**Background**

A specialist maker of feed drives sells through dealers to builders and rebuilders of machine tools and transfer lines. It needs a brushless AC servo motor with a holding brake, a tachogenerator and a position encoder. The motor drives a ballscrew or belt directly and works with analogue drives in a separate cabinet. Dealers keep it in stock and repair it with hand tools.

**Goals**

- Torque: 27 N m lasting at standstill, 80 N m peak.
- Speed: 3,000 rpm, both ways.
- Hold at least 35 N m with the supply off, without play.
- Bear 4 kN across the middle of the shaft end, and an occasional 1 kN along the shaft.
- Bearings to last 30,000 hours under 2 kN across the shaft end at a mean 1,000 rpm.
- Give the drive a speed voltage, three commutation signals and at least 2,000 position lines a turn.
- A dealer can change the encoder and reset its reference mark without disturbing the speed and commutation signals.

**Constraints**

- Volume: 2,000 a year.
- Supply: 300 V link for the motor and 24 V for the brake.
- Mounting: by the front flange, in any position. Pilot 130 j6, 3.5 high; four 14 mm holes on a 215 mm circle, with the screws fitted from behind.
- Shaft end: 32 k6 by 58 mm, key 10 by 8 by 50 mm, M12 centre thread.
- Room, with shaft and outlets: 740 mm long, 225 mm wide, 280 mm high.
- Mass: 60 kg at most, with points for a hoist.
- Surroundings: up to 40 °C, coolant spray, oil mist and chips; protection IP65. No clean air or cooling water is available at the motor.

---

**What the axis asks of the motor**

Two cases set the sizes. At standstill, 27 N m must last with no cooling but the housing's skin and the machine that the flange is bolted to. In a crash or a hard start, 80 N m meets 4 kN across the shaft end.

The 4 kN acts 29 mm in front of the flange face. The bearings' middles lie 23 and 414 mm behind it, so the front one carries 4 × 443/391 = 4.5 kN and the rear one 0.53 kN.

**Layout: one line of units on one shaft**

From the flange back come the front bearing, stator, brake, rear bearing, tachogenerator and encoder. The housing ends at 404 mm and the tail at 613.5 mm.

| Choice | Taken | Alternative | Why it loses |
|---|---|---|---|
| Magnets | Ferrite, 240 mm stack | Rare earth, about 0.7 T, some 100 mm of stack | The 2.8 mm teeth would see 2.3 T. Wider teeth take copper room, and the 740 mm limit doesn't need the saving |
| Brake | Beside the fixed rear bearing | Beside the floating front bearing | Housing and shaft grow apart by 390 mm × 11 ppm/K × 70 K = 0.30 mm, the whole brake gap |
| Commutation | Sensors on the tachogenerator's magnet | Extra tracks in the encoder | Each encoder change would need the motor timed again |
| Housing | Extrusion | Casting | One degree of draft over 388 mm is 6.8 mm of metal to bore away |

**Torque from a ferrite rotor**

Six poles turn in a 105 mm bore with 36 slots. Thirty magnets, 9.5 mm thick, give about 0.3 T. A tooth then carries 0.3 × 9.16/2.78 = 1.0 T.

Each phase has 54 turns in series and two phases conduct at a time: 2 × 2 × 54 × 0.3 × 0.24 × 0.0525 = 0.82 N m/A cold. Warm ferrite is weaker, and at 105 °C I count on 0.67.

| Item | Needed | Given |
|---|---|---|
| Lasting current | 27/0.67 = 40 A | Socket contacts for 46 A |
| Peak current | 80/0.67 = 119 A, more as the iron saturates | To be tested |
| Voltage at 3,000 rpm | 0.82 × 314 = 257 V | 300 V |
| Wire, two paths of four 1.12 mm strands | 20 A | 5.1 A/mm² |
| Shaft at the step from 35 to 40 mm | 4 kN × 41 mm, with 80 N m | 42 MPa in C45 |
| Output key | 80 N m | 42 MPa on the 3 mm that stands proud |
| Holding | 35 N m | Brake of 40 N m |

The magnets lie in five rows. Each row steps round by 2°, a fifth of a slot pitch, which evens out the cogging. One sheet does this: its keyways are offset, and each row goes on the core key by the next one. A 0.75 mm glass bandage holds the magnets. At 3,000 rpm a row pulls it with 420 N over 36 mm², or 12 MPa, where cured glass tape bears hundreds. It runs 0.75 mm clear of the stator.

**Heat and the housing**

At 27 N m the copper makes 2 × 40² × 0.13 Ω = 416 W, and the brake coil 24 W. The stack is shrunk in with 0.25 mm of grip so that this heat reaches the skin. Cold, that puts 0.25/165 × 70,000 = 106 MPa in the housing; at 100 °C about 0.1 mm of grip is left.

The section has 31 mm channels at its corners. The 14 mm flange holes lie in them, 12 mm from each wall, so an M12 cap head goes in from behind.

**Bearings and brake**

A 6208 floats at the front on a wave washer of about 200 N. A 6206 is fixed at the rear: a retainer clamps its outer ring and a circlip holds its inner ring. Shims take up the end play.

Under 2 kN the front bearing carries 2.35 kN with its share of the rotor. (30.7/2.35)³ = 2,230 million turns, or 37,000 hours at 1,000 rpm.

The permanent-magnet brake bolts to the retainer. Its armature hangs on a flat spring, so it has no play there. The hub's keyway, drawn with no grip, must be ordered to grip its key as the shaft's does. Slotted shims set the 0.3 mm gap from the rim, with the bearing already on.

**A tail that a dealer can open**

Three Hall latches read the end of the tachogenerator's magnet. Both sit inside the drum and stay untouched when the encoder comes off. The encoder's flange turns on a round neck and is locked by three set screws. They bear on an undercut cone, so tightening them also pulls the flange onto its O-ring. A threaded plug in the adapter opens the way to the coupling's clamp screw.

**Pieces, materials and processes**

| Pieces | Material | Process | What it asks of the shape |
|---|---|---|---|
| Housing | 6063-T6 | Extruded, sawn, bored | One section; both seats bored in one chucking |
| Front shield | A356 | Gravity die cast, turned | Suits the 16 mm flange that carries the motor |
| Rear shield, drum, adapter, end cap, power box | A380 | Die cast, machined | Draft, thin walls, 0.6 mm of stock on seats |
| Stator and tachogenerator sheets | M400-50A | Stamped | 0.5 mm, for 150 Hz |
| Rotor sheets | DC01 | Stamped | 2 mm serves, as the flux is steady |
| Slot liners, wedges, phase paper | PET | Die cut; liners and wedges hot formed | Even thickness |
| Shaft | C45 | Turned, milled, ground | Steps fall away from the 50 mm collar |
| Balancing rings | C45 | Turned | Shrunk on, drilled to balance |
| Retainer, tachogenerator carrier, encoder flange | 6061-T6 | Turned, drilled | Round, with close seats |
| Base plate | 6061-T6 | Milled | Flat faces |
| Tachogenerator hub and clamps | 11SMnPb30 | Turned | From bar |
| Tachogenerator sleeve | 304 | Sawn from tube | Plain ring |
| Sensor board | FR4 | Etched, placed | Ring round the hub |
| Box gasket | FKM | Die cut | Flat |
| Rating plate | 5052-H32 | Laser cut | Flat |

Bought, among others: magnets, bearings, brake, encoder, coupling, seals, sockets, keys, lifting eyes and screws.

**Leads and seals**

Phase, brake and thermal-switch leads rise through one bushed hole into the power box. Each lies in a loop there, so the socket is soldered outside the box. Earth goes to a lug on bare metal. The sensor leads stay in the tail and leave by two sockets of their own.

O-rings seal the spigots, squeezed by a fifth, and a lip seal runs on the shaft. Where a screw passes through a sealed wall, a copper ring lies under its head.

**Assembly and service**

1. Wind and impregnate the stator, heat the housing to 180 °C and shrink the stator in from the front.
2. Build the rotor with brake and bearings, and set the brake gap.
3. Bolt on the front shield, slide the rotor in from the rear and plug in the brake.
4. Fit the rear shield, lip seal and power box.
5. Fit and time the tachogenerator, then clamp drum and adapter with four long M5 screws.
6. Fit the encoder and set its mark, then fit the cap.

To change the encoder, take off the cap, unplug the lead, open the side plug, release the brake with 24 V to turn the coupling's screw to the opening, loosen it and the three set screws, and draw the flange off. Releasing the brake lets a vertical axis fall unless it is propped, so the coupling must become a plug-in one, as free of play as the bellows, whose halves part as the flange is drawn off while the brake stays on. Its length and its push on the encoder's bearings have to be checked. Notches give a lever a hold at the cap and the drum.

**Check against the brief**

| Target | Verdict |
|---|---|
| 27 N m lasting at 40 °C | To be tested; winding estimated at 110 °C |
| 80 N m peak | Shaft met as below, key at 42 MPa of the usual 100; torque, and whether 119 A demagnetises cold ferrite, to be tested |
| 3,000 rpm on 300 V | 257 V cold + 40 A × 0.26 Ω = 267 V; speed under load to be tested, as inductance takes some of the rest |
| Hold 35 N m, no play | Met by the brake's rating of 40 N m; torque when hot to be tested; no play only once the hub's keyway grips |
| 4 kN across | Met: 42 MPa in the shaft, with the peak torque, × 3 for the sharp step = 126 MPa, where C45 bears some 200 in rotating bending; 4.6 kN on the 6208, of 18 kN static |
| 1 kN along | Met: 250 N on each of four M6 retainer screws, which hold kilonewtons; with preload and rotor the 6206 sees under 1.5 kN, of 5.6 kN allowed |
| 30,000 h | Bearing fatigue met: 37,000 h; grease life to be tested |
| Signals | 2,500 lines met; speed voltage, 1.5 V at 1,000 rpm, to be tested; the three latches have places but aren't in the model yet |
| Encoder change | Met, with 24 V at hand to free the brake; not yet safe on a vertical axis |
| Repair with hand tools | Screws, plugs and circlips suit them; drawing the bearings to be tried |
| Mounting and shaft end | Met: pilot 130 × 3.5 mm, four 14 mm holes on 215 mm; end 32 × 58 mm, key 10 × 8 × 50 mm, M12 |
| 740 × 225 × 280 mm | Met: 671.5 × 201 × 251 mm |
| 60 kg, hoist points | Mass met by estimate: 53 kg. Two eyes, but behind the centre of mass, so a sling must also hold the front. Both must move forward along their channels to stand over it, at a station to be worked out from the pieces' masses |
| IP65 | To be tested, also with the shaft up, where coolant stands on the lip |
| 2,000 a year | Processes suit it; not costed |

Weak spots:

- At 3,000 rpm the winding is estimated at 135 °C, only 5 K below its switches and above the 130 °C usual for PET film. The liners, wedges and papers must become a class F film such as PEN, and the heat run decides whether full-speed torque must be cut.
- Under the full 4 kN at 3,000 rpm the front bearing lasts only about 1,600 hours, so that load is for peaks.

The model that follows still has the clamped coupling, the eyes at the rear, the PET and the hub's plain keyway, and lacks the three latches. I won't release it until all five are put right.

design.py (build123d, millimetres) builds the pieces and their assembly, and ends with product, the parts list, where each made piece names the folder of its shop programs. Its other words: bodies: what moves as one, the first standing still; joins: how the copies of a body hold; joints: a tree, each at 0 in the pose drawn; after: joints that move first; holds_by: the pair that keeps a setting, or hand, or load; stops: copies that meet at the end of a range; cables: drawn only; order: each copy with the way it comes from, and how far; show: about six seconds of the product at work; stands: false if it is held, hung or bolted down; mounted: what a wall, door or bench holds; part_of: the larger machine; yearly: how many are made in a year; spec: the ratings, loads, sizes and flows of such a product; drives: what moves each axis. Part 1 of 3:

FILE: design.py
"""Brushless AC servo motor, frame 112, with holding brake, tachogenerator and encoder.

Round pieces are built about z, which points to the tail; y is up and angles count from +x.
A station (..._AT) is a distance behind the flange face.
"""
import math

from build123d import *


# ---- Shop allowances
SLIP, WIDE_SLIP = 0.04, 0.12  # clearance of a spigot, off its diameter: up to 100 across, and above
BEARING_GRIP, KEY_GRIP = 0.01, 0.03  # k5 seats, P9 keyways
GLUE_GAP = 0.12
LEAD_IN, RING_LEAD_IN = 0.5, 1  # the second, where an O-ring enters
STOCK = 0.6  # machining stock on die castings
DRAFT, CORE_DRAFT = 1.5, 2
CLEAR = {4: 4.5, 3: 3.4, 5: 5.5, 6: 6.6, 8: 9}
PITCH = {2.5: 0.45, 3: 0.5, 4: 0.7, 5: 0.8, 6: 1, 8: 1.25, 12: 1.75}
HEAD = {2.5: (4.5, 2), 3: (5.5, 2.5), 4: (7, 3), 5: (8.5, 4), 6: (10, 5), 8: (13, 6)}  # ISO 4762: head, key
COUNTERBORE = {3: (6.5, 3.5), 5: (9.5, 5.5), 8: (15, 8.5)}
CORD, GLAND_DEEP, GLAND_WIDE = 2, 1.6, 2.8  # greased O-rings in the spigots, squeezed by a fifth
PRY_W, PRY_DEEP, PRY_ANGLES = 8, 1.5, (157.5, 277.5)  # notches to lever the drum and the end cap off their O-rings
PIN_D, PIN_L, PIN_GRIP, PIN_NOTCH = 3, 6, 0.02, 3.1  # ISO 2338 pins that clock the tachogenerator
GASKET, GASKET_T = 0.5, 0.6  # flat gaskets, squeezed and free

# ---- Housing
FRAME = 190
HALF = FRAME / 2
FLANGE_T = 16
HOUSING_L = 388
HOUSING_END = FLANGE_T + HOUSING_L
CHANNEL, CHANNEL_R = 64, 8  # the corner channels' walls, from the axis
GROOVES = [(35.5, 41), (45.5, 52), (54.5, 61.5)]
GROOVE_DEEP = 6.5
EXTRUDED_BORE, REAR_SEAT_D = 161, 163  # the rear seat is bored through in the same chucking as the stator's, and leaves the shoulder that the stack stops on
BOLTS = [(x, y) for x in (-56, 56) for y in (-77, 77)]
BOLT_L, BOLT_THREAD = 30, 25
BOLT_WASHER = (8.1, 12.7, 2)  # DIN 7980, under the rear bolts
EYE_AT, EYE_X, EYE_L = 290, 82.5, 13
BUSH_AT, BUSH_BORE, BUSH_D, BUSH_L, BUSH_FLANGE = 341, 20, 23, 13, (30, 1.5)  # guards the leads and ends within the wall; the base plate traps its flange
BUSH_PLAY = 0.2
EARTH_AT, EARTH_X, EARTH_THREAD, EARTH_PAD = 320, 12, 9, (14, 0.3)  # the lug lies on a spot face that is masked and stays bare
LUG_T, LUG_L, LUG_W, LUG_BARREL, LUG_RISE, EARTH_WASHER = 1.7, 16, 9.5, 5.5, 3.5, (5.3, 9, 0.6)
RATING_AT, RATING_PLATE, RATING_R = 66, (80, 40, 0.5), 1.5

# ---- Front shield: IEC 72 holes, 14 on a 215 circle; pilot 130 j6
CORNER_D = 244
PILOT_D, PILOT_H, PILOT_RECESS = 130, 3.5, 116
RECESS_AT = 2  # a hub on the shaft's shoulder runs this far clear, less 0.4 when the housing is hot
MOUNT_PCD, MOUNT_HOLE = 215, 14
SPIGOT_L = 7
FRONT_STOCK = 1.5
FRONT_WEB, FRONT_HUB_D, FRONT_HUB_END, FRONT_POCKET_D = 10, 95, 33, 152
SEAL_D, SEAL_OD, SEAL_W, SEAL_LIP_D = 35, 52, 7, 44
SEAL_SEAT = RECESS_AT + SEAL_W
FRONT_BEARING = (40, 80, 18, 52.6, 70)  # 6208: bore, outside, width, inner land, outer land
FRONT_BEARING_AT = 14
WAVE_OD, WAVE_ID, WAVE_T, WAVE_H, WAVES = 79, 71, 0.8, 3, 4

# ---- Stator
STATOR_D, STATOR_BORE, STATOR_GRIP = 165, 105, 0.25  # shrunk into the housing at 180 C; 0.1 of the grip is left with the housing at 100 C
STACK_AT, STACK_L, SHEET = 63, 240, 0.5
STACK_END = STACK_AT + STACK_L
STACK_NOTCH, STACK_NOTCH_ANGLE = (1, 3), 95  # behind a tooth: the key of the stacking and shrinking jigs runs in it
SLOTS, POLES = 36, 6
SLOT_PITCH, POLE_PITCH = 360 / SLOTS, 360 / POLES
SLOT_MOUTH, SLOT_START, SLOT_END_AT, SLOT_END_R = 2.6, 53.5, 71, 4.8
FLANK = math.radians(SLOT_PITCH / 2)
LINER_T, WEDGE_T, WEDGE_LAP, CUFF = 0.25, 0.35, 3, 3  # the wedge is a U whose legs lap the liner's on the inside
WEDGE_R = (SLOT_END_R - LINER_T - (SLOT_END_AT - SLOT_START) * math.sin(FLANK)) / (1 - math.sin(FLANK))
WEDGE_AT = SLOT_START + WEDGE_R
COIL_SPAN, COIL_WIDE, LEG_WIDE, LEG_IN = 5 * SLOT_PITCH, 0.45 * SLOT_PITCH, 0.42 * SLOT_PITCH, 0.4  # the tape draws the legs in
HEAD_R = (54, 67, 68, 79)  # winding heads: the legs lie between the first two, the arcs between the last two
TIER_H, TIER_GAP, HEAD_ROUND = 11, 0.5, 3
TIER_START, TIER_PITCH = CUFF + TIER_GAP, TIER_H + TIER_GAP
TIER_ENDS = [STACK_END + TIER_START + TIER_H + tier * TIER_PITCH for tier in range(3)]
HEAD_END = TIER_ENDS[-1]
LEG_R, ARC_R = (HEAD_R[0] + HEAD_R[1]) / 2, (HEAD_R[2] + HEAD_R[3]) / 2
BELTS = [(0.5 + 2 * tier) * SLOT_PITCH for tier in range(3)]  # the middle of each phase's first pair of slots
PAPER, TAPE_T = (135, 160, 0.25), 0.3  # phase paper lies under each tier, and tape round the legs that pass a tier
LEAD_ANGLES = (70, 30, 100)  # U, V and W start in belts 120 electrical degrees apart, and end half a turn on, so each path has three coils
SWITCH, SWITCH_ANGLES = (7, 15, 4), [belt + 2 * POLE_PITCH for belt in BELTS]  # one on the head of each phase
STAR_D, STAR_L, STAR_ANGLE = 10, 20, 232

# ---- Rotor
CORE_D, CORE_BORE, ROTOR_SHEET = 83, 45, 2  # the rotor's flux is steady, so thick sheet serves
CORE_HOLE, CORE_HOLE_PCD, NOSE_W, NOSE_H = 10, 65, 3.6, 2
CORE_KEY_W, CORE_KEY_H, CORE_KEYWAY_DEEP, CORE_KEY_PLAY = 8, 5, 2.8, 0.1
MAGNET_T, MAGNET_ARC, MAGNET_ROWS, MAGNET_GAP = 9.5, 54, 5, 0.4  # the gap between rows takes glue, and the scatter of magnets and stack
ROW_L = STACK_L / MAGNET_ROWS
MAGNET_L, MAGNET_R = ROW_L - MAGNET_GAP, CORE_D / 2 + MAGNET_T
SKEW = SLOT_PITCH / MAGNET_ROWS  # each row's sheets go on the key by their next keyway, which steps the rows through one slot against cogging
CORE_KEYWAYS = [k * POLE_PITCH + (k - MAGNET_ROWS // 2) * SKEW for k in range(POLES)]
ROW_TURNS = [90 - angle for angle in CORE_KEYWAYS[:MAGNET_ROWS]]
BANDAGE_T = 0.75
RING_D, RING_T, RING_GRIP = 82, 8, 0.05  # steel, shrunk on against the stack; they stay below the magnets

# ---- Rear shield
PLATE_D, PLATE_T = 186, 7
EAR_D, EAR_H = 16, 10
REAR_RING_D, REAR_RING_H, REAR_RING_BORE = 129, 25, 116.5
REAR_RIB_T, REAR_RIB_ANGLES = 4, [a for a in range(0, 360, 15) if a % 180 not in (60, 120)]
REAR_FLOOR, REAR_HUB_D, REAR_HUB_H, REAR_LIP_D, REAR_PAD_D, REAR_RECESS = 6, 74, 22, 52, 102, 2
REAR_BEARING = (30, 62, 16, 40.4, 54)  # 6206, the fixed bearing
OUTER_SHIM, INNER_SHIM = (50.1, 61.8, 1), (30.1, 42, 1)  # both behind the bearing, made up at assembly to take the end play from its rings
RETAINER_D, RETAINER_T, RETAINER_SPIGOT, BRAKE_SPIGOT = 120, 12, 2, 4
REAR_BEARING_AT = HOUSING_END + RETAINER_SPIGOT
REAR_BEARING_END = REAR_BEARING_AT + REAR_BEARING[2]
REAR_LIP = REAR_BEARING_END + OUTER_SHIM[2] - HOUSING_END
TAIL_SPIGOT_L = 6
TIE_R, TIE_ANGLES, TIE_L, TIE_THREAD = 49, range(45, 360, 90), 100, 12
TIE_SEAL = (5.2, 9, 1)
RETAINER_AT = HOUSING_END - RETAINER_T
RETAINER_SCREW_R, RETAINER_ANGLES = 44, [22.5 + 90 * k for k in range(4)]

# ---- Permanent-magnet brake
BRAKE_D, BRAKE_L, BRAKE_BORE, BRAKE_GAP = 120, 32, 56, 0.3
BRAKE_COIL = (36, 47, 2, 20)  # radii, and depths behind the pole faces
ARMATURE_T, BRAKE_SPRING_T = 7, 0.5
HUB_D, HUB_L, HUB_FLANGE_D, HUB_FLANGE_T, HUB_BORE = 50, 30, 100, 6.2, 35
RIVET_D, RIVET_PCD = 6, 84
GAP_SHIM = (16, 12, 1)  # slotted, one at each screw behind the magnet: they set the gap from the rim, with the bearing on
BRAKE_AT = RETAINER_AT - GAP_SHIM[2] - BRAKE_L
ARMATURE_AT = BRAKE_AT - ARMATURE_T
HUB_AT = ARMATURE_AT - BRAKE_GAP - BRAKE_SPRING_T - HUB_FLANGE_T
SHIM = (35.1, 45, 1)  # takes the hub's play
BRAKE_SCREW_R, BRAKE_ANGLES = 53, [67.5 + 90 * k for k in range(4)]
BRAKE_SOCKET, BRAKE_PLUG, BRAKE_PLUG_R = (14, 8, 22), (10, 5, 16), 64  # across, high, long; the socket is on the magnet's rim and opens to the rear
CLIP_R, CLIP_HOLE, CLIP_L = 75, 4, 6  # its clip holds the leads clear of the armature
BRAKE_PLUG_AT = BRAKE_AT + BRAKE_L - 10

# ---- Tachogenerator and Hall board
CARRIER_AT = HOUSING_END + REAR_HUB_H
CARRIER_D, CARRIER_L, CARRIER_FLANGE_D, CARRIER_FLANGE_T, CARRIER_BORE, CARRIER_SPIGOT = 78, 28, 83.5, 3, 46, 2.5  # its length holds the board's parts clear of the turning magnet
CLAMP_R, CLAMP_ANGLES, CLAMP_D, CLAMP_FOOT_D, CLAMP_T = 45.5, range(0, 360, 90), 12, 7, 2
CLAMP_THREAD, BOARD_THREAD = 9, 8
CLAMP_NIP = 0.15  # a clamp's foot stops short, so that its lip takes the screw's force
TACHO_D, TACHO_BORE, TACHO_START, TACHO_L, TACHO_LEDGE_D = 66, 44, 10, 10, 63
TACHO_TEETH, TACHO_TOOTH, TACHO_SHOE_R, TACHO_YOKE_R, TACHO_MOUTH, TACHO_COIL_T = 9, 6, 23.5, 30, 2, 3.5
TACHO_MAGNET = (34, 41.8, 7, 24.5)  # bore, outside, from, to
SLEEVE_D, SLEEVE_T = 43, 0.5
TACHO_HUB_START, TACHO_HUB_END, TACHO_NECK_D, TACHO_SCREW_Z, STUB_FLAT, STUB_FLAT_L = 2, 38, 29, 33.5, 9, 8
BOARD_D, BOARD_BORE, BOARD_T, BOARD_SCREW_R, BOARD_ANGLES = 80, 31, 1.6, 36, (60, 180, 300)
HALL_R, BOARD_PLUG_R, BOARD_PLUG_ANGLE, BOARD_PLUG = 19.5, 30, 120, (20, 4.5, 8)
HALL_ANGLES = (210, 250, 290)  # 120 electrical degrees apart and 30 past a tooth, so that each sector is the flat top of a phase's voltage
HUB_PIN_R, HUB_PIN_ANGLE, HUB_PIN_OUT = 19, 85, 1.5  # the ring's notch marks a pole's edge; there the latches switch where the motor commutates
STACK_PIN_IN = 1  # the carrier's pin stands in a notch behind the first tooth
TACHO_LEAD_R, TACHO_LEAD_ANGLES = 27, (320, 0, 40, 80)
TACHO_CHAINS = [(8, 5, 2), (0, 3, 6, 11), (1, 4, 7, 11)]  # the teeth that each phase passes; the star point lies on the last

# ---- Drum
DRUM_AT, DRUM_L = HOUSING_END + REAR_RING_H, 80
DRUM_D, DRUM_SEAM, DRUM_STEP, DRUM_REAR_D = 130, 21.5, 42, 124
SEAM_BEAD = 0.4
DRUM_SEATS = (124, 116)
PAD, PAD_R, PAD_LEAN = 31, 66.5, 24
PANEL_W, PANEL_H, PANEL_TURN = 36, 1.2, 46  # the raised panel for the feedback's label
FEEDBACK_FLANGE, FEEDBACK_SCREWS, FEEDBACK_D, FEEDBACK_HOLE = 25, 19.8, 23, 20  # M23 flange socket
FEEDBACK_THREAD = 3.7  # blind, so that no screw passes the gasket by

# ---- Adapter, encoder flange and end cap
ADAPTER_AT, ADAPTER_L = DRUM_AT + DRUM_L, 40
ADAPTER_FLANGE_D, ADAPTER_FLANGE_T, ADAPTER_D, ADAPTER_RIB_R = 120, 6, 91, 54.5
ADAPTER_WALL, NECK_D, NECK_BORE, NECK_L = 4, 52, 38, 6.9
DOVETAIL, DOVETAIL_ANGLE = (1.6, 6), 20  # from and to, on the neck
FACE_RING, FACE_CORD, FACE_GROOVE = 43, 1.5, (2, 1.1)  # in the neck's end, inside the set screws
FLUTE_D = 10.5
PLUG_Z, PLUG_ANGLE, PLUG_SEAT_R, PLUG_SEAT_D = 21, 15, 43.5, 18
PLUG_HEAD, PLUG_THREAD, PLUG_PITCH, PLUG_L = (17, 2), 15.2, 1.41, 5  # Pg9
ENCODER_FLANGE_AT, RIM_D, ENCODER_FLANGE_T = ADAPTER_AT + ADAPTER_L, 90, 7
RIM_EDGE = 0.4
SET_ANGLES, SET_THREAD_R, SET_L, SET_TIP = (90, 210, 330), 36, 10, 3
CAP_SEAT_D, CAP_SEAT_L = 58, 7
CAP_AT, CAP_L, CAP_RIM_T, CAP_D = ENCODER_FLANGE_AT + ENCODER_FLANGE_T, 57.5, 5.5, 64
CAP_WALL = 3.5
CAP_SCREW_R, CAP_SCREW_ANGLES = 38.5, (15, 135, 255)
CAP_RIB_ANGLES = [a for a in range(0, 360, 15) if a not in (45, *CAP_SCREW_ANGLES)]
CAP_PAD_R, CAP_PAD_W, CAP_SOCKET_Z, CAP_LEAN = 33, 22, 44.5, 22.5
CAP_PAD_START = CAP_SOCKET_Z - 12
SIGNAL_FLANGE, SIGNAL_SCREWS, SIGNAL_D, SIGNAL_HOLE = 20, 15, 16, 13  # M16 flange socket
SIGNAL_THREAD = 4.2  # blind too
ENCODER_AT = CAP_AT + CAP_SEAT_L
ENCODER_D, ENCODER_L, ENCODER_PILOT, ENCODER_SHAFT, ENCODER_SHAFT_L = 50, 30, 20, 8, 20
ENCODER_SCREW_R, ENCODER_ANGLES = 16, (30, 150, 270)
ENCODER_PLUG, ENCODER_PLUG_IN, ENCODER_PLUG_R, ENCODER_PLUG_ANGLE = (11, 4, 7), 4, 14, CAP_LEAN + 210  # it passes the socket's hole
CONTACT_GRIP = 0.02
COUPLING_AT, COUPLING_D, COUPLING_L, COUPLING_HUB = 525, 25, 26, 8

# ---- Shaft: IEC end 32 k6 x 58, DIN 6885 key, DIN 332 centre thread M12
SHAFT_END_D, SHAFT_END_L, CENTRE_THREAD_L = 32, 58, 28
STUB_D, TIP_D, TIP_AT = 20, 10, 520
SHAFT_TAIL = COUPLING_AT + COUPLING_HUB
SHAFT_STEPS = [  # diameter, from, to
    (SHAFT_END_D + BEARING_GRIP, -SHAFT_END_L, 0),
    (SEAL_D, 0, FRONT_BEARING_AT - 2),
    (FRONT_BEARING[0] + BEARING_GRIP, FRONT_BEARING_AT - 2, FRONT_BEARING_AT + FRONT_BEARING[2]),
    (50, FRONT_BEARING_AT + FRONT_BEARING[2], STACK_AT - RING_T),
    (CORE_BORE, STACK_AT - RING_T, STACK_END + RING_T + 1),
    (42, STACK_END + RING_T + 1, HUB_AT),
    (HUB_BORE - 0.02, HUB_AT, REAR_BEARING_AT),
    (REAR_BEARING[0] + BEARING_GRIP, REAR_BEARING_AT, CARRIER_AT + TACHO_HUB_START),
    (STUB_D - SLIP, CARRIER_AT + TACHO_HUB_START, TIP_AT),
    (TIP_D - 0.02, TIP_AT, SHAFT_TAIL)]
GROUND_STEPS = [SHAFT_STEPS[k] for k in (0, 1, 2, 4, 6, 7)]
CENTRE_HOLE_D, CENTRE_CONE_D = 4, 18  # the 60 degree centres at the tail and at the drive end
KEY_W, KEY_H, KEYWAY_DEEP = 10, 8, 5
OUTPUT_KEY, BRAKE_KEY = (-SHAFT_END_L / 2, 50), (HUB_AT + 14, 25)  # middle, length
CIRCLIP_T, CIRCLIP_SLOT = 1.5, 1.6
CIRCLIP_GROOVES = [(33, HUB_AT + HUB_L + SHIM[2]), (28.6, REAR_BEARING_END + INNER_SHIM[2])]  # DIN 471 for 35 and 30

# ---- Power box: built upright, x toward the drive end
BOX_AT = 331.5
BASE = (70, 88, 9)
BASE_SCREWS = [(x, y) for x in (-20, 20) for y in (-sum(GROOVES[0]) / 2, sum(GROOVES[0]) / 2)]
WINDOW_D, BASE_RING, BASE_GROOVE, BASE_THREAD = 46, 52, (2.5, 1.6), 17.8
FOOT, FOOT_R, FOOT_SCREWS = (70, 69, 6), 4, 58
BOX_W, BOX_H, BOX_BACK, BOX_LEAN, BOX_R = 49, 49.5, -23.5, 3, 4
BOX_WALL = 3
FACE_W, FACE_H, FACE_T, FACE_WALL = 50, 51.5, 4.5, 6
POWER_Z, POWER_FLANGE, POWER_SCREWS, POWER_D, POWER_HOLE = 25.5, 44.5, 35, 38, 35  # MIL-C-5015 size 24 flange
POWER_PIN_PITCH, POWER_CUPS, POWER_PIN_D = 9.5, 16, (2.4, 3.6, 2.4)  # insert 24-11: a row of size 8 between two of size 12
BOX_WASHER = (4.3, 7, 0.5)  # serrated, so that the screws bond the box to earth through its paint
POWER_FLANGE_T, POWER_DEEP = 3, 8
POWER_SEAL = (3.1, 6, 0.5)  # the socket's screws pass through the wall, so their heads are sealed

UP = (Align.CENTER, Align.CENTER, Align.MIN)
DOWN = (Align.CENTER, Align.CENTER, Align.MAX)


def lean(length, angle=DRAFT):
    return length * math.tan(math.radians(angle))


def polar(r, angles):
    return [(r * math.cos(math.radians(a)), r * math.sin(math.radians(a))) for a in angles]


def square(pitch):
    return [(x * pitch / 2, y * pitch / 2) for x in (-1, 1) for y in (-1, 1)]


def radial(angle, r, z):
    """The plane that faces outward at this angle and radius, with its x along the axis."""
    (x, y), = polar(1, [angle])
    return Plane((r * x, r * y, z), x_dir=(0, 0, 1), z_dir=(x, y, 0))


def outline(*points, plane=Plane.XZ):
    """A closed sketch through points; a third number rounds that corner."""
    with BuildSketch(plane) as sketch:
        Polygon(*[p[:2] for p in points], align=None)
        for p in points:
            if len(p) > 2:
                fillet(sketch.vertices().sort_by_distance((p[0], p[1], 0))[0], p[2])
    return sketch.sketch


def band(inner, outer, start, end):
    """The half section of a plain ring."""
    return outline((inner, start), (outer, start), (outer, end), (inner, end))


def spigot(d, root, end):
    """From the shoulder to the end of a spigot: its O-ring groove and its lead-in."""
    r, way, middle = (d - (SLIP if d <= 100 else WIDE_SLIP)) / 2, math.copysign(1, end - root), (root + end) / 2
    near, far, floor = middle - way * GLAND_WIDE / 2, middle + way * GLAND_WIDE / 2, d / 2 - GLAND_DEEP
    return [(r, root), (r, near), (floor, near), (floor, far), (r, far), (r, end - way * LEAD_IN), (r - LEAD_IN, end)]


def seat(d, mouth, floor, lead=LEAD_IN):
    """From the mouth to the floor of a bore, with its lead-in."""
    return [(d / 2 + lead, mouth), (d / 2, mouth + math.copysign(lead, floor - mouth)), (d / 2, floor)]


def sector(inner, outer, start, end):
    with BuildSketch() as sketch:
        with BuildLine():
            a = CenterArc((0, 0), inner, start, end - start)
            b = CenterArc((0, 0), outer, start, end - start)
            Line(a @ 0, b @ 0)
            Line(a @ 1, b @ 1)
        make_face()
    return sketch.sketch


def rib(side, thickness, draft=DRAFT):
    """A drafted rib along +x with this side view, as thick as given at its lowest edge."""
    box = side.bounding_box()
    with BuildPart() as part:
        with BuildSketch(Plane.XY.offset(box.min.Z)):
            with Locations((box.center().X, 0)):
                Rectangle(box.size.X + 10, thickness)
        extrude(amount=box.size.Z + 1, taper=draft)
        extrude(side, amount=thickness, both=True, mode=Mode.INTERSECT)
    return part.part


def turns(angles):
    return Locations(*[Rot(0, 0, a) for a in angles])


def pry_notches(floor, z):
    with BuildSketch(Plane.XY.offset(z)) as notches:
        with turns(PRY_ANGLES), Locations((floor + PRY_W, 0)):
            SlotOverall(2 * PRY_W, PRY_W)
    return notches.sketch


def tapped(d, depth):
    """A blind tapped hole from z = 0 downward, with the tap drill's run-out and point."""
    core, drilled = (d - PITCH[d]) / 2, depth + 2 * PITCH[d]
    with BuildPart() as hole:
        revolve(outline((0, 0), (d / 2, 0), (d / 2, -depth), (core, -depth), (core, -drilled), (0, -drilled - lean(core, 20))), Axis.Z)
    return hole.part


# ================================================================ Housing and shields

def housing_section():
    with BuildSketch() as section:
        Rectangle(FRAME, FRAME)
        with GridLocations(FRAME, FRAME, 2, 2):
            RectangleRounded(2 * (HALF - CHANNEL), 2 * (HALF - CHANNEL), CHANNEL_R, mode=Mode.SUBTRACT)
        for near, far in GROOVES:
            with turns(range(0, 360, 90)):
                with GridLocations(near + far, FRAME, 2, 2):
                    RectangleRounded(far - near, 2 * GROOVE_DEEP, 1, mode=Mode.SUBTRACT)
        fillet([v for v in section.vertices() if max(abs(v.X), abs(v.Y)) > HALF - 0.01], 0.5)
        Circle(EXTRUDED_BORE / 2, mode=Mode.SUBTRACT)
    return section.sketch


def make_housing():
    shoulder = STACK_END - FLANGE_T
    with BuildPart() as housing:
        extrude(housing_section(), amount=HOUSING_L)
        revolve(outline((0, 0), *seat(STATOR_D, 0, shoulder, RING_LEAD_IN), *seat(REAR_SEAT_D, HOUSING_L, shoulder, RING_LEAD_IN)[::-1], (0, HOUSING_L)), Axis.Z, mode=Mode.SUBTRACT)
        with Locations(Rot(180, 0, 0), Pos(0, 0, HOUSING_L)), Locations(*BOLTS):
            add(tapped(8, BOLT_THREAD), mode=Mode.SUBTRACT)
        with Locations(radial(90, HALF, BUSH_AT - FLANGE_T)):
            CounterBoreHole((BUSH_D + BUSH_PLAY) / 2, (BUSH_FLANGE[0] + BUSH_PLAY) / 2, BUSH_FLANGE[1], BUSH_L + 2)
        with Locations(radial(90, HALF, BOX_AT - FLANGE_T)), Locations(*BASE_SCREWS):
            add(tapped(5, BASE_THREAD), mode=Mode.SUBTRACT)
        with Locations(radial(90, HALF, EARTH_AT - FLANGE_T)), Locations((0, EARTH_X)):
            add(tapped(5, EARTH_THREAD), mode=Mode.SUBTRACT)
            Hole(EARTH_PAD[0] / 2, EARTH_PAD[1])
        with Locations(radial(90, CHANNEL, EYE_AT - FLANGE_T)), Locations((0, EYE_X), (0, -EYE_X)):
            add(tapped(8, EYE_L + 2), mode=Mode.SUBTRACT)
    return housing.part


def cast_front_shield():
    s, back, hub, pocket = FRONT_STOCK, FLANGE_T + FRONT_STOCK, FRONT_HUB_D / 2, FRONT_POCKET_D / 2
    floor, end = FRONT_BEARING_AT - WAVE_H + s, FLANGE_T + SPIGOT_L + s
    with BuildPart() as casting:
        with BuildSketch(Plane.XY.offset(back)):
            Rectangle(FRAME, FRAME)
            Circle(CORNER_D / 2, mode=Mode.INTERSECT)
            fillet(vertices(), 3)
        extrude(amount=-back - s, taper=CORE_DRAFT)
        Cylinder(STATOR_D / 2, 3 * back, mode=Mode.SUBTRACT)
        revolve(outline(
            (STATOR_D / 2 + s + 0.3, -s), (PILOT_D / 2 + s, -s, 1.5), (PILOT_D / 2 + s - 0.2, -PILOT_H - s), (PILOT_RECESS / 2 - s + 0.2, -PILOT_H - s), (PILOT_RECESS / 2 - s, -s, 2),
            (0, -s), (0, floor), (FRONT_BEARING[1] / 2 - s - 0.4, floor, 1.5), (FRONT_BEARING[1] / 2 - s + 0.4, FRONT_HUB_END),
            (hub, FRONT_HUB_END, 2), (hub + 1, FRONT_WEB, 4), (pocket, FRONT_WEB, 4), (pocket + 0.6, end), (STATOR_D / 2 + s, end), (STATOR_D / 2 + s + 0.3, back)), Axis.Z)
        with PolarLocations(0, 8):
            add(rib(band(hub - 2, pocket + 2, FRONT_WEB - 1, FLANGE_T + 4), 6, CORE_DRAFT))
    return casting.part


def make_front_shield():
    floor, far = FRONT_BEARING_AT - WAVE_H, CORNER_D / 2 + 2
    with BuildPart() as shield:
        add(cast_front_shield())
        revolve(outline((far, 0), (PILOT_D / 2, 0), (PILOT_D / 2, LEAD_IN - PILOT_H), (PILOT_D / 2 - LEAD_IN, -PILOT_H), (0, -PILOT_H), (0, -9), (far, -9)), Axis.Z, mode=Mode.SUBTRACT)
        revolve(outline((far, FLANGE_T), *spigot(STATOR_D, FLANGE_T, FLANGE_T + SPIGOT_L), (FRONT_POCKET_D / 2, FLANGE_T + SPIGOT_L), (FRONT_POCKET_D / 2, 30), (far, 30)), Axis.Z, mode=Mode.SUBTRACT)
        revolve(outline((0, -PILOT_H), *seat(PILOT_RECESS, -PILOT_H, RECESS_AT), *seat(SEAL_OD, RECESS_AT, SEAL_SEAT), (SEAL_LIP_D / 2, SEAL_SEAT), (SEAL_LIP_D / 2, floor),
                        *seat(FRONT_BEARING[1] + 0.02, FRONT_HUB_END, floor)[::-1], (0, FRONT_HUB_END)), Axis.Z, mode=Mode.SUBTRACT)
        with Locations(Rot(180, 0, 0)):
            with PolarLocations(MOUNT_PCD / 2, 4, 45):
                Hole(MOUNT_HOLE / 2)
            with Locations(*BOLTS):
                CounterBoreHole(CLEAR[8] / 2, COUNTERBORE[8][0] / 2, COUNTERBORE[8][1])
    return shield.part


def cast_rear_shield():
    s, ring, inside, hub, bore = STOCK, REAR_RING_D / 2, REAR_RING_BORE / 2, REAR_HUB_D / 2, REAR_BEARING[1] / 2
    top, lip, collar = REAR_RING_H + TAIL_SPIGOT_L + s, REAR_LIP - s, DRUM_SEATS[0] / 2 + s
    with BuildPart() as casting:
        revolve(outline(
            (PLATE_D / 2, -s), (PLATE_D / 2 - lean(PLATE_T), PLATE_T, 1), (ring + lean(REAR_RING_H - PLATE_T), PLATE_T, 1.5), (ring, REAR_RING_H + s),
            (collar + 0.2, REAR_RING_H + s), (collar, top), (inside, top), (inside - lean(top - REAR_FLOOR, CORE_DRAFT), REAR_FLOOR, 1.5),
            (hub + 0.6, REAR_FLOOR, 1.5), (hub, REAR_HUB_H + s), (REAR_LIP_D / 2 - 0.4, REAR_HUB_H + s), (REAR_LIP_D / 2 - 0.7, lip),
            (bore - 1, lip, 0.8), (bore - 0.3, -s), (REAR_PAD_D / 2, -s), (REAR_PAD_D / 2 + 1, REAR_RECESS, 1), (REAR_SEAT_D / 2 - 5, REAR_RECESS, 1.5),
            (REAR_SEAT_D / 2 - 4.3, -SPIGOT_L - s), (REAR_SEAT_D / 2 + 0.5, -SPIGOT_L - s), (REAR_SEAT_D / 2 + 0.8, -s)), Axis.Z)
        with turns(REAR_RIB_ANGLES):
            add(rib(outline((ring - 1, PLATE_T - 1), (PLATE_D / 2 - 1.5, PLATE_T - 1), (PLATE_D / 2 - 1.5, PLATE_T), (ring - 1, REAR_RING_H - 0.5)), REAR_RIB_T))
        with turns([*TIE_ANGLES, *CLAMP_ANGLES]):
            add(rib(band(hub - 1, inside + 1, REAR_FLOOR - 1, REAR_HUB_H - 6), 3, CORE_DRAFT))
        with BuildSketch(Plane.XY.offset(REAR_FLOOR - 1)):  # bosses for the tie screws and the clamps
            with Locations(*polar(TIE_R, TIE_ANGLES)):
                Circle(5.2)
            with Locations(*polar(CLAMP_R, CLAMP_ANGLES)):
                Circle(4.6)
        extrude(amount=REAR_HUB_H + s - REAR_FLOOR + 1, taper=DRAFT)
        with Locations(*[(x, y, -s) for x, y in BOLTS]):
            Cone(EAR_D / 2, EAR_D / 2 - lean(EAR_H), EAR_H + s, align=UP)
            Cone(3.6, 4.2, EAR_H + s, align=UP, mode=Mode.SUBTRACT)
    return casting.part


def make_rear_shield():
    far, top = PLATE_D / 2 + EAR_D, REAR_RING_H + TAIL_SPIGOT_L
    with BuildPart() as shield:
        add(cast_rear_shield())
        revolve(outline((far, 0), *spigot(REAR_SEAT_D, 0, -SPIGOT_L), (REAR_PAD_D / 2 + 1, -SPIGOT_L), (REAR_PAD_D / 2 + 1, 0), *seat(REAR_BEARING[1], 0, REAR_LIP), (REAR_LIP_D / 2, REAR_LIP),
                        *seat(REAR_LIP_D, REAR_HUB_H, REAR_LIP + 1)[::-1], (TIE_R + 6.5, REAR_HUB_H), (TIE_R + 6.5, top), *spigot(DRUM_SEATS[0], REAR_RING_H, top)[::-1],
                        (far, REAR_RING_H), (far, 40), (0, 40), (0, -10), (far, -10)), Axis.Z, mode=Mode.SUBTRACT)
        extrude(pry_notches(DRUM_SEATS[0] / 2 + 0.2, REAR_RING_H), amount=-PRY_DEEP, mode=Mode.SUBTRACT)
        with Locations(*BOLTS):
            Hole(CLEAR[8] / 2)
        with Locations(*polar(RETAINER_SCREW_R, RETAINER_ANGLES)):
            Hole(CLEAR[6] / 2)
        with Locations((0, 0, REAR_HUB_H)):
            with Locations(*polar(TIE_R, TIE_ANGLES)):
                add(tapped(5, TIE_THREAD), mode=Mode.SUBTRACT)
            with Locations(*polar(CLAMP_R, CLAMP_ANGLES)):
                add(tapped(4, CLAMP_THREAD), mode=Mode.SUBTRACT)
    return shield.part


def make_bearing_retainer():
    """Shuts in the fixed bearing's outer ring, and centres and carries the brake."""
    r, collar, bore, end = RETAINER_D / 2, (REAR_BEARING[1] - SLIP) / 2, REAR_BEARING[4] / 2, RETAINER_T + RETAINER_SPIGOT
    with BuildPart() as retainer:
        revolve(outline((bore, -BRAKE_SPIGOT), (collar - LEAD_IN, -BRAKE_SPIGOT), (collar, LEAD_IN - BRAKE_SPIGOT), (collar, 0), (r, 0), (r, RETAINER_T),
                        (collar, RETAINER_T), (collar, end - LEAD_IN), (collar - LEAD_IN, end), (bore, end)), Axis.Z)
        with Locations((0, 0, RETAINER_T)):
            with Locations(*polar(BRAKE_SCREW_R, BRAKE_ANGLES)):
                CounterBoreHole(CLEAR[5] / 2, COUNTERBORE[5][0] / 2, COUNTERBORE[5][1])
            with Locations(*polar(RETAINER_SCREW_R, RETAINER_ANGLES)):
                Hole(6 / 2)
    return retainer.part


def make_rating_plate():
    with BuildPart() as plate:
        with BuildSketch():
            RectangleRounded(*RATING_PLATE[:2], RATING_R)
        extrude(amount=RATING_PLATE[2])
    return plate.part


# ================================================================ Stator

def slot_room(inset, start=None):
    """A slot along +x between parallel teeth, less inset all round, from the radius start outward, or from the wedge's round nose."""
    r = SLOT_END_R - inset
    nose = r - (SLOT_END_AT - WEDGE_AT) * math.sin(FLANK)
    x, y = SLOT_END_AT - r * math.sin(FLANK), r * math.cos(FLANK)
    near = start or WEDGE_AT - nose * math.sin(FLANK)
    narrow = y - (x - near) * math.tan(FLANK)
    with BuildSketch() as room:
        with BuildLine():
            Polyline((x, y), (near, narrow))
            Polyline((near, -narrow), (x, -y))
            ThreePointArc((x, -y), (SLOT_END_AT + r, 0), (x, y))
            if start:
                Line((near, narrow), (near, -narrow))
            else:
                ThreePointArc((near, narrow), (WEDGE_AT - nose, 0), (near, -narrow))
        make_face()
    return room.sketch


def coil_side():
    """The room that liner and wedge leave for the wire."""
    with BuildSketch() as side:
        add(slot_room(LINER_T + WEDGE_T))
        add(slot_room(LINER_T, WEDGE_AT + WEDGE_LAP))
    return side.sketch


def make_stator_lamination():
    r, (deep, wide) = (STATOR_D + STATOR_GRIP) / 2, STACK_NOTCH
    with BuildPart() as lamination:
        with BuildSketch():
            Circle(r)
            Circle(STATOR_BORE / 2, mode=Mode.SUBTRACT)
            with PolarLocations(0, SLOTS):
                add(slot_room(0, SLOT_START), mode=Mode.SUBTRACT)
            with PolarLocations(SLOT_START, SLOTS):
                Rectangle(4, SLOT_MOUTH, mode=Mode.SUBTRACT)
            with PolarLocations(r, 1, STACK_NOTCH_ANGLE):
                RectangleRounded(2 * deep, wide, 0.5, mode=Mode.SUBTRACT)
        extrude(amount=SHEET)
    return lamination.part


def make_slot_liner():
    with BuildPart() as liner:
        with BuildSketch():
            add(slot_room(0, SLOT_START))
            add(slot_room(LINER_T, SLOT_START - 1), mode=Mode.SUBTRACT)
        extrude(amount=STACK_L + 2 * CUFF)
    return liner.part


def make_slot_wedge():
    with BuildPart() as wedge:
        with BuildSketch():
            add(slot_room(LINER_T))
            add(slot_room(LINER_T + WEDGE_T), mode=Mode.SUBTRACT)
            Rectangle(2 * (WEDGE_AT + WEDGE_LAP), 4 * SLOT_END_R, mode=Mode.INTERSECT)
        extrude(amount=STACK_L + 2 * CUFF)
    return wedge.part


def make_phase_paper():
    return make_ring(*PAPER)


def legs(half_angle):
    """The section of a coil's leg, or of two side by side, where they pass the tiers."""
    with BuildSketch() as section:
        add(sector(HEAD_R[0] + LEG_IN, HEAD_R[1], -half_angle, half_angle))
        fillet(vertices(), HEAD_ROUND)
    return section.sketch


def make_leg_tape(tier):
    with BuildPart() as tape:
        with BuildSketch():
            offset(legs(SLOT_PITCH / 2 + LEG_WIDE), TAPE_T)
            add(legs(SLOT_PITCH / 2 + LEG_WIDE), mode=Mode.SUBTRACT)
        extrude(amount=tier * TIER_PITCH, dir=(0, 0, 1))
    return tape.part


def make_winding(tier):
    """One phase: a ring of six coils, tapped at opposite sides into two parallel paths, its heads on a tier of their own."""
    side, low = COIL_SPAN / 2, TIER_START + tier * TIER_PITCH
    with BuildPart() as head:
        with BuildSketch(Plane.XY.offset(STACK_L + low)):
            add(sector(HEAD_R[0], HEAD_R[3], -side - COIL_WIDE, side + COIL_WIDE))
            add(sector(HEAD_R[0] - 1, HEAD_R[2], COIL_WIDE - side, side - COIL_WIDE), mode=Mode.SUBTRACT)
            fillet(vertices(), HEAD_ROUND)
        extrude(amount=TIER_H)
        fillet(head.edges().group_by(Axis.Z)[-1], HEAD_ROUND - 0.5)
        if tier:
            with BuildSketch(Plane.XY.offset(STACK_L + TIER_START)):
                with turns((-side, side)):
                    add(legs(LEG_WIDE))
            extrude(amount=tier * TIER_PITCH)
        with BuildSketch(Plane.XY.offset(STACK_L + CUFF)):
            with turns((-side, side)):
                add(slot_room(LINER_T + WEDGE_T, WEDGE_AT))
            Circle(HEAD_R[1] - 1, mode=Mode.INTERSECT)
        extrude(amount=TIER_GAP)
    with BuildPart() as coil:
        with BuildSketch(Plane.XY.offset(-CUFF)):
            with turns((-side, side)):
                add(coil_side())
        extrude(amount=STACK_L + 2 * CUFF)
        add(head.part)
        mirror(head.part, Plane.XY.offset(STACK_L / 2))
    with BuildPart() as winding:
        with PolarLocations(0, POLES):
            add(coil.part)
        with Locations((0, 0, STACK_L + low + TIER_H / 2)), PolarLocations(ARC_R - 2, POLES, POLE_PITCH / 2):
            Cylinder(2, 8, rotation=(90, 0, 0))  # the links from coil to coil
    return winding.part


def make_thermal_switch():
    with BuildPart() as switch:
        Box(*SWITCH, align=UP)
        fillet(switch.edges().filter_by(Axis.Y), 1.2)
    return switch.part


def make_star_point():
    with BuildPart() as splice:
        Cylinder(STAR_D / 2, STAR_L, rotation=(90, 0, 0))
        fillet(splice.edges().filter_by(GeomType.CIRCLE), 1.5)
    return splice.part


# ================================================================ Rotor

def shaft_profile(stock=0):
    """The steps from the drive end to the tail, each with a lead-in on its outer corner."""
    thickest = max(SHAFT_STEPS)
    points = []
    for step in SHAFT_STEPS:
        extra = stock * (step in GROUND_STEPS)
        r, lead, start, end = step[0] / 2 + extra, LEAD_IN + extra, step[1], step[2]
        points += [(r - lead, start), (r, start + lead)] if start <= thickest[1] else [(r, start)]
        points += [(r, end - lead), (r - lead, end)] if start >= thickest[1] else [(r, end)]
    return points


def make_shaft():
    with BuildPart() as shaft:
        revolve(outline((0, -SHAFT_END_L), *shaft_profile(), (CENTRE_HOLE_D / 2, SHAFT_TAIL), (0, SHAFT_TAIL - CENTRE_HOLE_D / 2 / lean(1, 30))), Axis.Z)
        for d, start in CIRCLIP_GROOVES:
            revolve(band(d / 2, d, start, start + CIRCLIP_SLOT), Axis.Z, mode=Mode.SUBTRACT)
        with Locations(Location((0, 0, -SHAFT_END_L), (180, 0, 0))):
            add(tapped(12, CENTRE_THREAD_L), mode=Mode.SUBTRACT)
            Cone(0, CENTRE_CONE_D / 2, CENTRE_CONE_D / 2 / lean(1, 30), align=DOWN, mode=Mode.SUBTRACT)
        for d, (middle, length) in ((SHAFT_END_D, OUTPUT_KEY), (HUB_BORE, BRAKE_KEY)):
            with BuildSketch(radial(90, d / 2 - KEYWAY_DEEP, middle)):
                SlotCenterToCenter(length - KEY_W, KEY_W - KEY_GRIP)
            extrude(amount=KEY_H, mode=Mode.SUBTRACT)
        with BuildSketch(radial(90, CORE_BORE / 2 - CORE_KEYWAY_DEEP, STACK_AT + STACK_L / 2)):
            SlotCenterToCenter(STACK_L - CORE_KEY_W, CORE_KEY_W - KEY_GRIP)
        extrude(amount=KEY_H, mode=Mode.SUBTRACT)
        with Locations(radial(90, STUB_FLAT, CARRIER_AT + TACHO_SCREW_Z)):  # clocks the tachogenerator's poles to the motor's
            Box(STUB_FLAT_L, STUB_D, 2, align=UP, mode=Mode.SUBTRACT)
    return shaft.part


def make_rotor_lamination():
    with BuildPart() as lamination:
        with BuildSketch():
            Circle(CORE_D / 2)
            with PolarLocations(CORE_D / 2, POLES):  # noses that space the magnets
                RectangleRounded(2 * NOSE_H, NOSE_W, 1)
            with PolarLocations(CORE_HOLE_PCD / 2, POLES, 180 / POLES):
                Circle(CORE_HOLE / 2, mode=Mode.SUBTRACT)
            Circle((CORE_BORE + GLUE_GAP) / 2, mode=Mode.SUBTRACT)
            with turns(CORE_KEYWAYS), Locations((CORE_BORE / 2 - CORE_KEYWAY_DEEP, 0)):  # the sixth keeps the sheet in balance
                RectangleRounded(2 * (CORE_KEY_H + 0.5), CORE_KEY_W + CORE_KEY_PLAY, 0.8, mode=Mode.SUBTRACT)
        extrude(amount=ROTOR_SHEET)
    return lamination.part


def make_magnet():
    with BuildPart() as magnet:
        extrude(sector(CORE_D / 2, MAGNET_R, -MAGNET_ARC / 2, MAGNET_ARC / 2), amount=MAGNET_L, dir=(0, 0, 1))
    return magnet.part


def make_ring(inner, outer, length):
    """A plain ring between two diameters."""
    with BuildPart() as ring:
        revolve(band(inner / 2, outer / 2, 0, length), Axis.Z)
    return ring.part


def make_balancing_ring():
    with BuildPart() as ring:
        add(make_ring(CORE_BORE - RING_GRIP, RING_D, RING_T))
        chamfer(ring.edges().filter_by(GeomType.CIRCLE), LEAD_IN)
    return ring.part


# ================================================================ Tachogenerator

def make_tacho_carrier():
    r, flange, collar = CARRIER_D / 2, CARRIER_FLANGE_D / 2, (REAR_LIP_D - SLIP) / 2
    with BuildPart() as carrier:
        revolve(outline((CARRIER_BORE / 2, -CARRIER_SPIGOT), (collar - LEAD_IN, -CARRIER_SPIGOT), (collar, LEAD_IN - CARRIER_SPIGOT), (collar, 0), (flange, 0),
                        (flange, CARRIER_FLANGE_T), (r, CARRIER_FLANGE_T), (r, CARRIER_L), *seat(TACHO_D + GLUE_GAP, CARRIER_L, TACHO_START), (TACHO_LEDGE_D / 2, TACHO_START),
                        (TACHO_LEDGE_D / 2, CARRIER_FLANGE_T), (CARRIER_BORE / 2, CARRIER_FLANGE_T)), Axis.Z)
        with Locations((0, 0, CARRIER_L)), Locations(*polar(BOARD_SCREW_R, BOARD_ANGLES)):
            add(tapped(3, BOARD_THREAD), mode=Mode.SUBTRACT)
        with Locations(radial(0, r, TACHO_START + TACHO_L / 2)):
            Hole((PIN_D - PIN_GRIP) / 2, r - TACHO_YOKE_R)
    return carrier.part


def make_tacho_clamp():
    top = CARRIER_FLANGE_T + CLAMP_T
    with BuildPart() as clamp:
        revolve(outline((CLEAR[4] / 2, CLAMP_NIP), (CLAMP_FOOT_D / 2, CLAMP_NIP), (CLAMP_FOOT_D / 2, CARRIER_FLANGE_T), (CLAMP_D / 2, CARRIER_FLANGE_T), (CLAMP_D / 2, top), (CLEAR[4] / 2, top)), Axis.Z)
    return clamp.part


def make_tacho_lamination():
    with BuildPart() as lamination:
        with BuildSketch():
            Circle(TACHO_D / 2)
            Circle(TACHO_YOKE_R, mode=Mode.SUBTRACT)
            with PolarLocations(TACHO_YOKE_R / 2 + 1, TACHO_TEETH):
                Rectangle(TACHO_YOKE_R, TACHO_TOOTH)
            Circle(TACHO_SHOE_R)
            Circle(TACHO_BORE / 2, mode=Mode.SUBTRACT)
            with PolarLocations(TACHO_SHOE_R, TACHO_TEETH, 180 / TACHO_TEETH):
                Rectangle(4, TACHO_MOUTH, mode=Mode.SUBTRACT)
            with Locations((TACHO_D / 2, 0)):
                Rectangle(2 * (STACK_PIN_IN + 0.2), PIN_NOTCH, mode=Mode.SUBTRACT)
        extrude(amount=SHEET)
    return lamination.part


def make_tacho_coil():
    with BuildPart() as coil:
        with BuildSketch(radial(0, TACHO_SHOE_R, TACHO_L / 2)):
            RectangleRounded(TACHO_L + 2 * TACHO_COIL_T, TACHO_TOOTH + 2 * TACHO_COIL_T, TACHO_COIL_T)
            Rectangle(TACHO_L, TACHO_TOOTH, mode=Mode.SUBTRACT)
        extrude(amount=TACHO_YOKE_R - TACHO_SHOE_R - 1)
    return coil.part


def tacho_hub_profile():
    bore, _, start, end = TACHO_MAGNET
    r = (bore - GLUE_GAP) / 2
    return [(SLEEVE_D / 2, TACHO_HUB_START), (SLEEVE_D / 2, start), (r, start), (r, end - LEAD_IN), (r - LEAD_IN, end), (TACHO_NECK_D / 2, end),
            (TACHO_NECK_D / 2, TACHO_HUB_END - LEAD_IN), (TACHO_NECK_D / 2 - LEAD_IN, TACHO_HUB_END)]


def make_tacho_hub():
    with BuildPart() as hub:
        revolve(outline(*tacho_hub_profile(), (STUB_D / 2, TACHO_HUB_END), *seat(STUB_D, TACHO_HUB_START, TACHO_HUB_START + 1)[::-1]), Axis.Z)
        with Locations(radial(90, 0, TACHO_SCREW_Z)):
            Cylinder(4 / 2, TACHO_NECK_D, align=UP, mode=Mode.SUBTRACT)
        with PolarLocations(HUB_PIN_R, 1, HUB_PIN_ANGLE):
            Hole((PIN_D - PIN_GRIP) / 2)
    return hub.part


def make_tacho_magnet():
    bore, outside, start, end = TACHO_MAGNET
    with BuildPart() as magnet:
        add(make_ring(bore, outside, end - start))
        with PolarLocations(HUB_PIN_R, 1, HUB_PIN_ANGLE):
            Box(outside - bore, PIN_NOTCH, HUB_PIN_OUT + 0.3, align=UP, mode=Mode.SUBTRACT)
    return magnet.part


def make_tacho_sleeve():
    return make_ring(SLEEVE_D - 2 * SLEEVE_T, SLEEVE_D, TACHO_MAGNET[3] - TACHO_MAGNET[2])


def make_hall_board():
    with BuildPart() as board:
        add(make_ring(BOARD_BORE, BOARD_D, BOARD_T))
        with Locations(*polar(BOARD_SCREW_R, BOARD_ANGLES)):
            Hole(3.2 / 2)
    return board.part


def make_board_plug():
    """Header of nine poles on the JST PH hole pattern, with its keyed plug."""
    length, width, height = BOARD_PLUG
    with BuildPart() as plug:
        Box(width, length, height - 2, align=UP)
        Box(width - 0.6, length - 1.5, height, align=UP)
    return plug.part


# ================================================================ Tail

def pad_face(width, r):
    """The drum's pads seen from outside, drafted both ways from the die's seam."""
    half, side = PAD / 2, width / 2
    return outline((-half, side - lean(half), 2), (0, side), (half, side - lean(half), 2), (half, lean(half) - side, 2), (0, -side), (-half, lean(half) - side, 2),
                   plane=radial(90, r, DRUM_SEAM))


def socket_pad():
    high = PAD_R + STOCK + 0.2
    with BuildPart() as pad:
        extrude(pad_face(PAD, PAD_R - 5), amount=7, dir=(0, 1, 0))
        extrude(outline((0, 0), (high - lean(DRUM_SEAM), 0), (high, DRUM_SEAM), (high - lean(DRUM_SEAM), 2 * DRUM_SEAM), (0, 2 * DRUM_SEAM), plane=Plane.YZ),
                amount=PAD, both=True, mode=Mode.INTERSECT)
    return pad.part

def label_panel():
    inner, high = DRUM_D / 2 - 2, DRUM_D / 2 + PANEL_H
    with BuildPart() as panel:
        extrude(pad_face(PANEL_W, DRUM_D / 4), amount=DRUM_D / 2, dir=(0, 1, 0))
        revolve(outline((inner, 0), (high - lean(DRUM_SEAM), 0), (high, DRUM_SEAM), (high - lean(DRUM_SEAM), 2 * DRUM_SEAM), (inner, 2 * DRUM_SEAM)), Axis.Z, mode=Mode.INTERSECT)
    return panel.part


def cast_drum():
    s, r, rear, front_bore, rear_bore = STOCK, DRUM_D / 2, DRUM_REAR_D / 2, DRUM_SEATS[0] / 2 - STOCK, DRUM_SEATS[1] / 2 - STOCK
    with BuildPart() as casting:
        revolve(outline(
            (r - lean(DRUM_SEAM), -s), (r, DRUM_SEAM - SEAM_BEAD), (r + SEAM_BEAD, DRUM_SEAM), (r, DRUM_SEAM + SEAM_BEAD), (r - lean(DRUM_STEP - DRUM_SEAM), DRUM_STEP, 2),
            (rear, DRUM_STEP + 3, 2), (rear - lean(DRUM_L - DRUM_STEP - 3), DRUM_L + s, 2), (rear_bore - 0.3, DRUM_L + s), (rear_bore + 0.4, DRUM_STEP + 4), (front_bore - 1.2, DRUM_STEP - 2, 3), (front_bore, -s)), Axis.Z)
        add(socket_pad())
        with turns([PANEL_TURN]):
            add(label_panel())
    return casting.part


def make_drum():
    with BuildPart() as drum:
        add(cast_drum())
        revolve(outline((DRUM_D, 0), *seat(DRUM_SEATS[0], 0, TAIL_SPIGOT_L + 1, RING_LEAD_IN), (0, TAIL_SPIGOT_L + 1), (0, -2), (DRUM_D, -2)), Axis.Z, mode=Mode.SUBTRACT)
        revolve(outline((DRUM_D, DRUM_L), *seat(DRUM_SEATS[1], DRUM_L, DRUM_STEP, RING_LEAD_IN), (0, DRUM_STEP), (0, DRUM_L + 2), (DRUM_D, DRUM_L + 2)), Axis.Z, mode=Mode.SUBTRACT)
        with Locations(radial(90, PAD_R, DRUM_SEAM)):
            Box(PAD + 2, PAD + 2, 2, align=UP, mode=Mode.SUBTRACT)
            Hole(FEEDBACK_HOLE / 2, 12)
            with Locations(*square(FEEDBACK_SCREWS)):
                add(tapped(2.5, FEEDBACK_THREAD), mode=Mode.SUBTRACT)
    return drum.part


def plug_boss(inside, roof):
    """A flat inside the adapter's wall that gives the plug its length of thread."""
    with BuildPart() as boss:
        extrude(outline((inside - 3, 1), (inside + 1, 1), (inside + 1, roof + 1), (inside - 3 - lean(roof, CORE_DRAFT), roof + 1)), amount=inside, both=True)
        Cylinder(inside + 0.5, ADAPTER_L, align=UP, mode=Mode.INTERSECT)
    return boss.part


def cast_adapter():
    s, r, flange, collar = STOCK, ADAPTER_D / 2, ADAPTER_FLANGE_D / 2 + STOCK, DRUM_SEATS[1] / 2 + STOCK
    t, end, roof = ADAPTER_FLANGE_T, ADAPTER_L + STOCK, ADAPTER_L - ADAPTER_WALL
    slim, inside = r - lean(ADAPTER_L - t), r - ADAPTER_WALL
    with BuildPart() as casting:
        revolve(outline(
            (flange, -s), (flange - 0.2, t), (r, t, 1), (slim, end), (NECK_D / 2 + s + 0.2, end), (NECK_D / 2 + s, end + NECK_L), (NECK_BORE / 2 + 0.5, end + NECK_L),
            (NECK_BORE / 2, roof), (inside - lean(roof, CORE_DRAFT), roof, 2), (inside, 1, 1), (collar - 5, 1, 1), (collar - 4.5, -TAIL_SPIGOT_L - s), (collar - 0.2, -TAIL_SPIGOT_L - s), (collar, -s)), Axis.Z)
        fin = outline((inside + 2, t - 1), (ADAPTER_RIB_R, t - 1), (ADAPTER_RIB_R - 0.1, t + 0.5), (slim - 0.1, ADAPTER_L), (inside + 2, ADAPTER_L))
        with turns(range(0, 360, 30)):
            add(rib(fin, 3.5, 1))
        with turns([90]):
            add(rib(fin, 6.5, 1))
        with turns([PLUG_ANGLE]):  # the plug's pad, and its boss inside
            add(rib(outline((inside + 1.5, t - 1), (r + 0.5, t - 1), (slim + 0.6, ADAPTER_L - 2), (inside + 1.5, ADAPTER_L - 2)), 24))
            add(plug_boss(inside, roof))
        with Locations(*[(x, y, t) for x, y in polar(TIE_R, TIE_ANGLES)]):
            Cone(FLUTE_D / 2, FLUTE_D / 2 + lean(end - t), end - t, align=UP, mode=Mode.SUBTRACT)
    return casting.part


def dovetail_r(z):
    return (NECK_D - SLIP) / 2 - lean(DOVETAIL[1] - z, DOVETAIL_ANGLE)


def neck_profile():
    """The adapter's neck, from its root to its end. The set screws bear on its dovetail, and so draw the flange onto its O-ring."""
    r, (near, far) = (NECK_D - SLIP) / 2, DOVETAIL
    points = [(r, 0), (r, near - LEAD_IN), (dovetail_r(near), near), (r, far), (r, NECK_L - LEAD_IN), (r - LEAD_IN, NECK_L)]
    return [(x, ADAPTER_L + z) for x, z in points]


def make_adapter():
    r, end = ADAPTER_FLANGE_D / 2, ADAPTER_L + NECK_L
    with BuildPart() as adapter:
        add(cast_adapter())
        revolve(outline((0, -TAIL_SPIGOT_L), *spigot(DRUM_SEATS[1], 0, -TAIL_SPIGOT_L)[::-1], (r, 0), (r, ADAPTER_L), *neck_profile(), (0, end), (0, end + 2), (r + 2, end + 2),
                        (r + 2, -9), (0, -9)), Axis.Z, mode=Mode.SUBTRACT)
        middle = (FACE_RING + FACE_CORD) / 2
        revolve(band(middle - FACE_GROOVE[0] / 2, middle + FACE_GROOVE[0] / 2, end - FACE_GROOVE[1], end), Axis.Z, mode=Mode.SUBTRACT)
        with Locations(*polar(TIE_R, TIE_ANGLES)):
            Hole(CLEAR[5] / 2)
        with Locations(radial(PLUG_ANGLE, PLUG_SEAT_R, PLUG_Z)):
            Cylinder(PLUG_SEAT_D / 2, 5, align=UP, mode=Mode.SUBTRACT)
            Cylinder(PLUG_THREAD / 2, 10, align=DOWN, mode=Mode.SUBTRACT)
    return adapter.part


def make_encoder_flange():
    """Turns on the adapter's neck to set the encoder's reference mark."""
    t, end = ENCODER_FLANGE_T, ENCODER_FLANGE_T + CAP_SEAT_L
    with BuildPart() as flange:
        revolve(outline((RIM_D / 2 - RIM_EDGE, 0), (RIM_D / 2, RIM_EDGE), (RIM_D / 2, t - RIM_EDGE), (RIM_D / 2 - RIM_EDGE, t), *spigot(CAP_SEAT_D, t, end), *seat(ENCODER_PILOT, end, t),
                        *seat(NECK_D, 0, t)[::-1]), Axis.Z)
        with Locations(*polar(CAP_SCREW_R, [a + CAP_LEAN for a in CAP_SCREW_ANGLES])):
            Hole(4 / 2)
        with Locations(*[Location((x, y, t), (180, 0, 0)) for x, y in polar(ENCODER_SCREW_R, ENCODER_ANGLES)]):
            CounterBoreHole(CLEAR[3] / 2, COUNTERBORE[3][0] / 2, COUNTERBORE[3][1])
        with Locations(*[radial(a, SET_THREAD_R, t / 2) for a in SET_ANGLES]):
            Cylinder(CLEAR[4] / 2, RIM_D / 2, align=UP, mode=Mode.SUBTRACT)
            Cylinder(4 / 2, SET_THREAD_R - NECK_D / 2 + 1, align=DOWN, mode=Mode.SUBTRACT)
    return flange.part


def cast_end_cap():
    s, r, rim, bore, roof = STOCK, CAP_D / 2, RIM_D / 2 + STOCK, CAP_SEAT_D / 2 - STOCK, CAP_L - CAP_WALL
    slim = r - lean(CAP_L - CAP_RIM_T)
    with BuildPart() as casting:
        revolve(outline((rim, -s), (rim - 0.2, CAP_RIM_T), (r, CAP_RIM_T, 1), (slim, CAP_L, 1.5), (0, CAP_L), (0, roof), (bore - lean(roof), roof, 2), (bore, -s)), Axis.Z)
        fin = outline((bore + 1, CAP_RIM_T - 1), (RIM_D / 2 - 1, CAP_RIM_T - 1), (RIM_D / 2 - 1.1, CAP_RIM_T + 0.5), (slim - 0.1, CAP_L - 3), (bore + 1, CAP_L - 3))
        with turns(CAP_RIB_ANGLES):
            add(rib(fin, 3.5, 0.75))
        with turns([90]):
            add(rib(outline((bore + 0.5, CAP_RIM_T - 1), (CAP_PAD_R + 1.3, CAP_RIM_T - 1), (CAP_PAD_R + 0.5, CAP_L), (bore - 1, CAP_L)), CAP_PAD_W + 1.5, 0.75))
    return casting.part
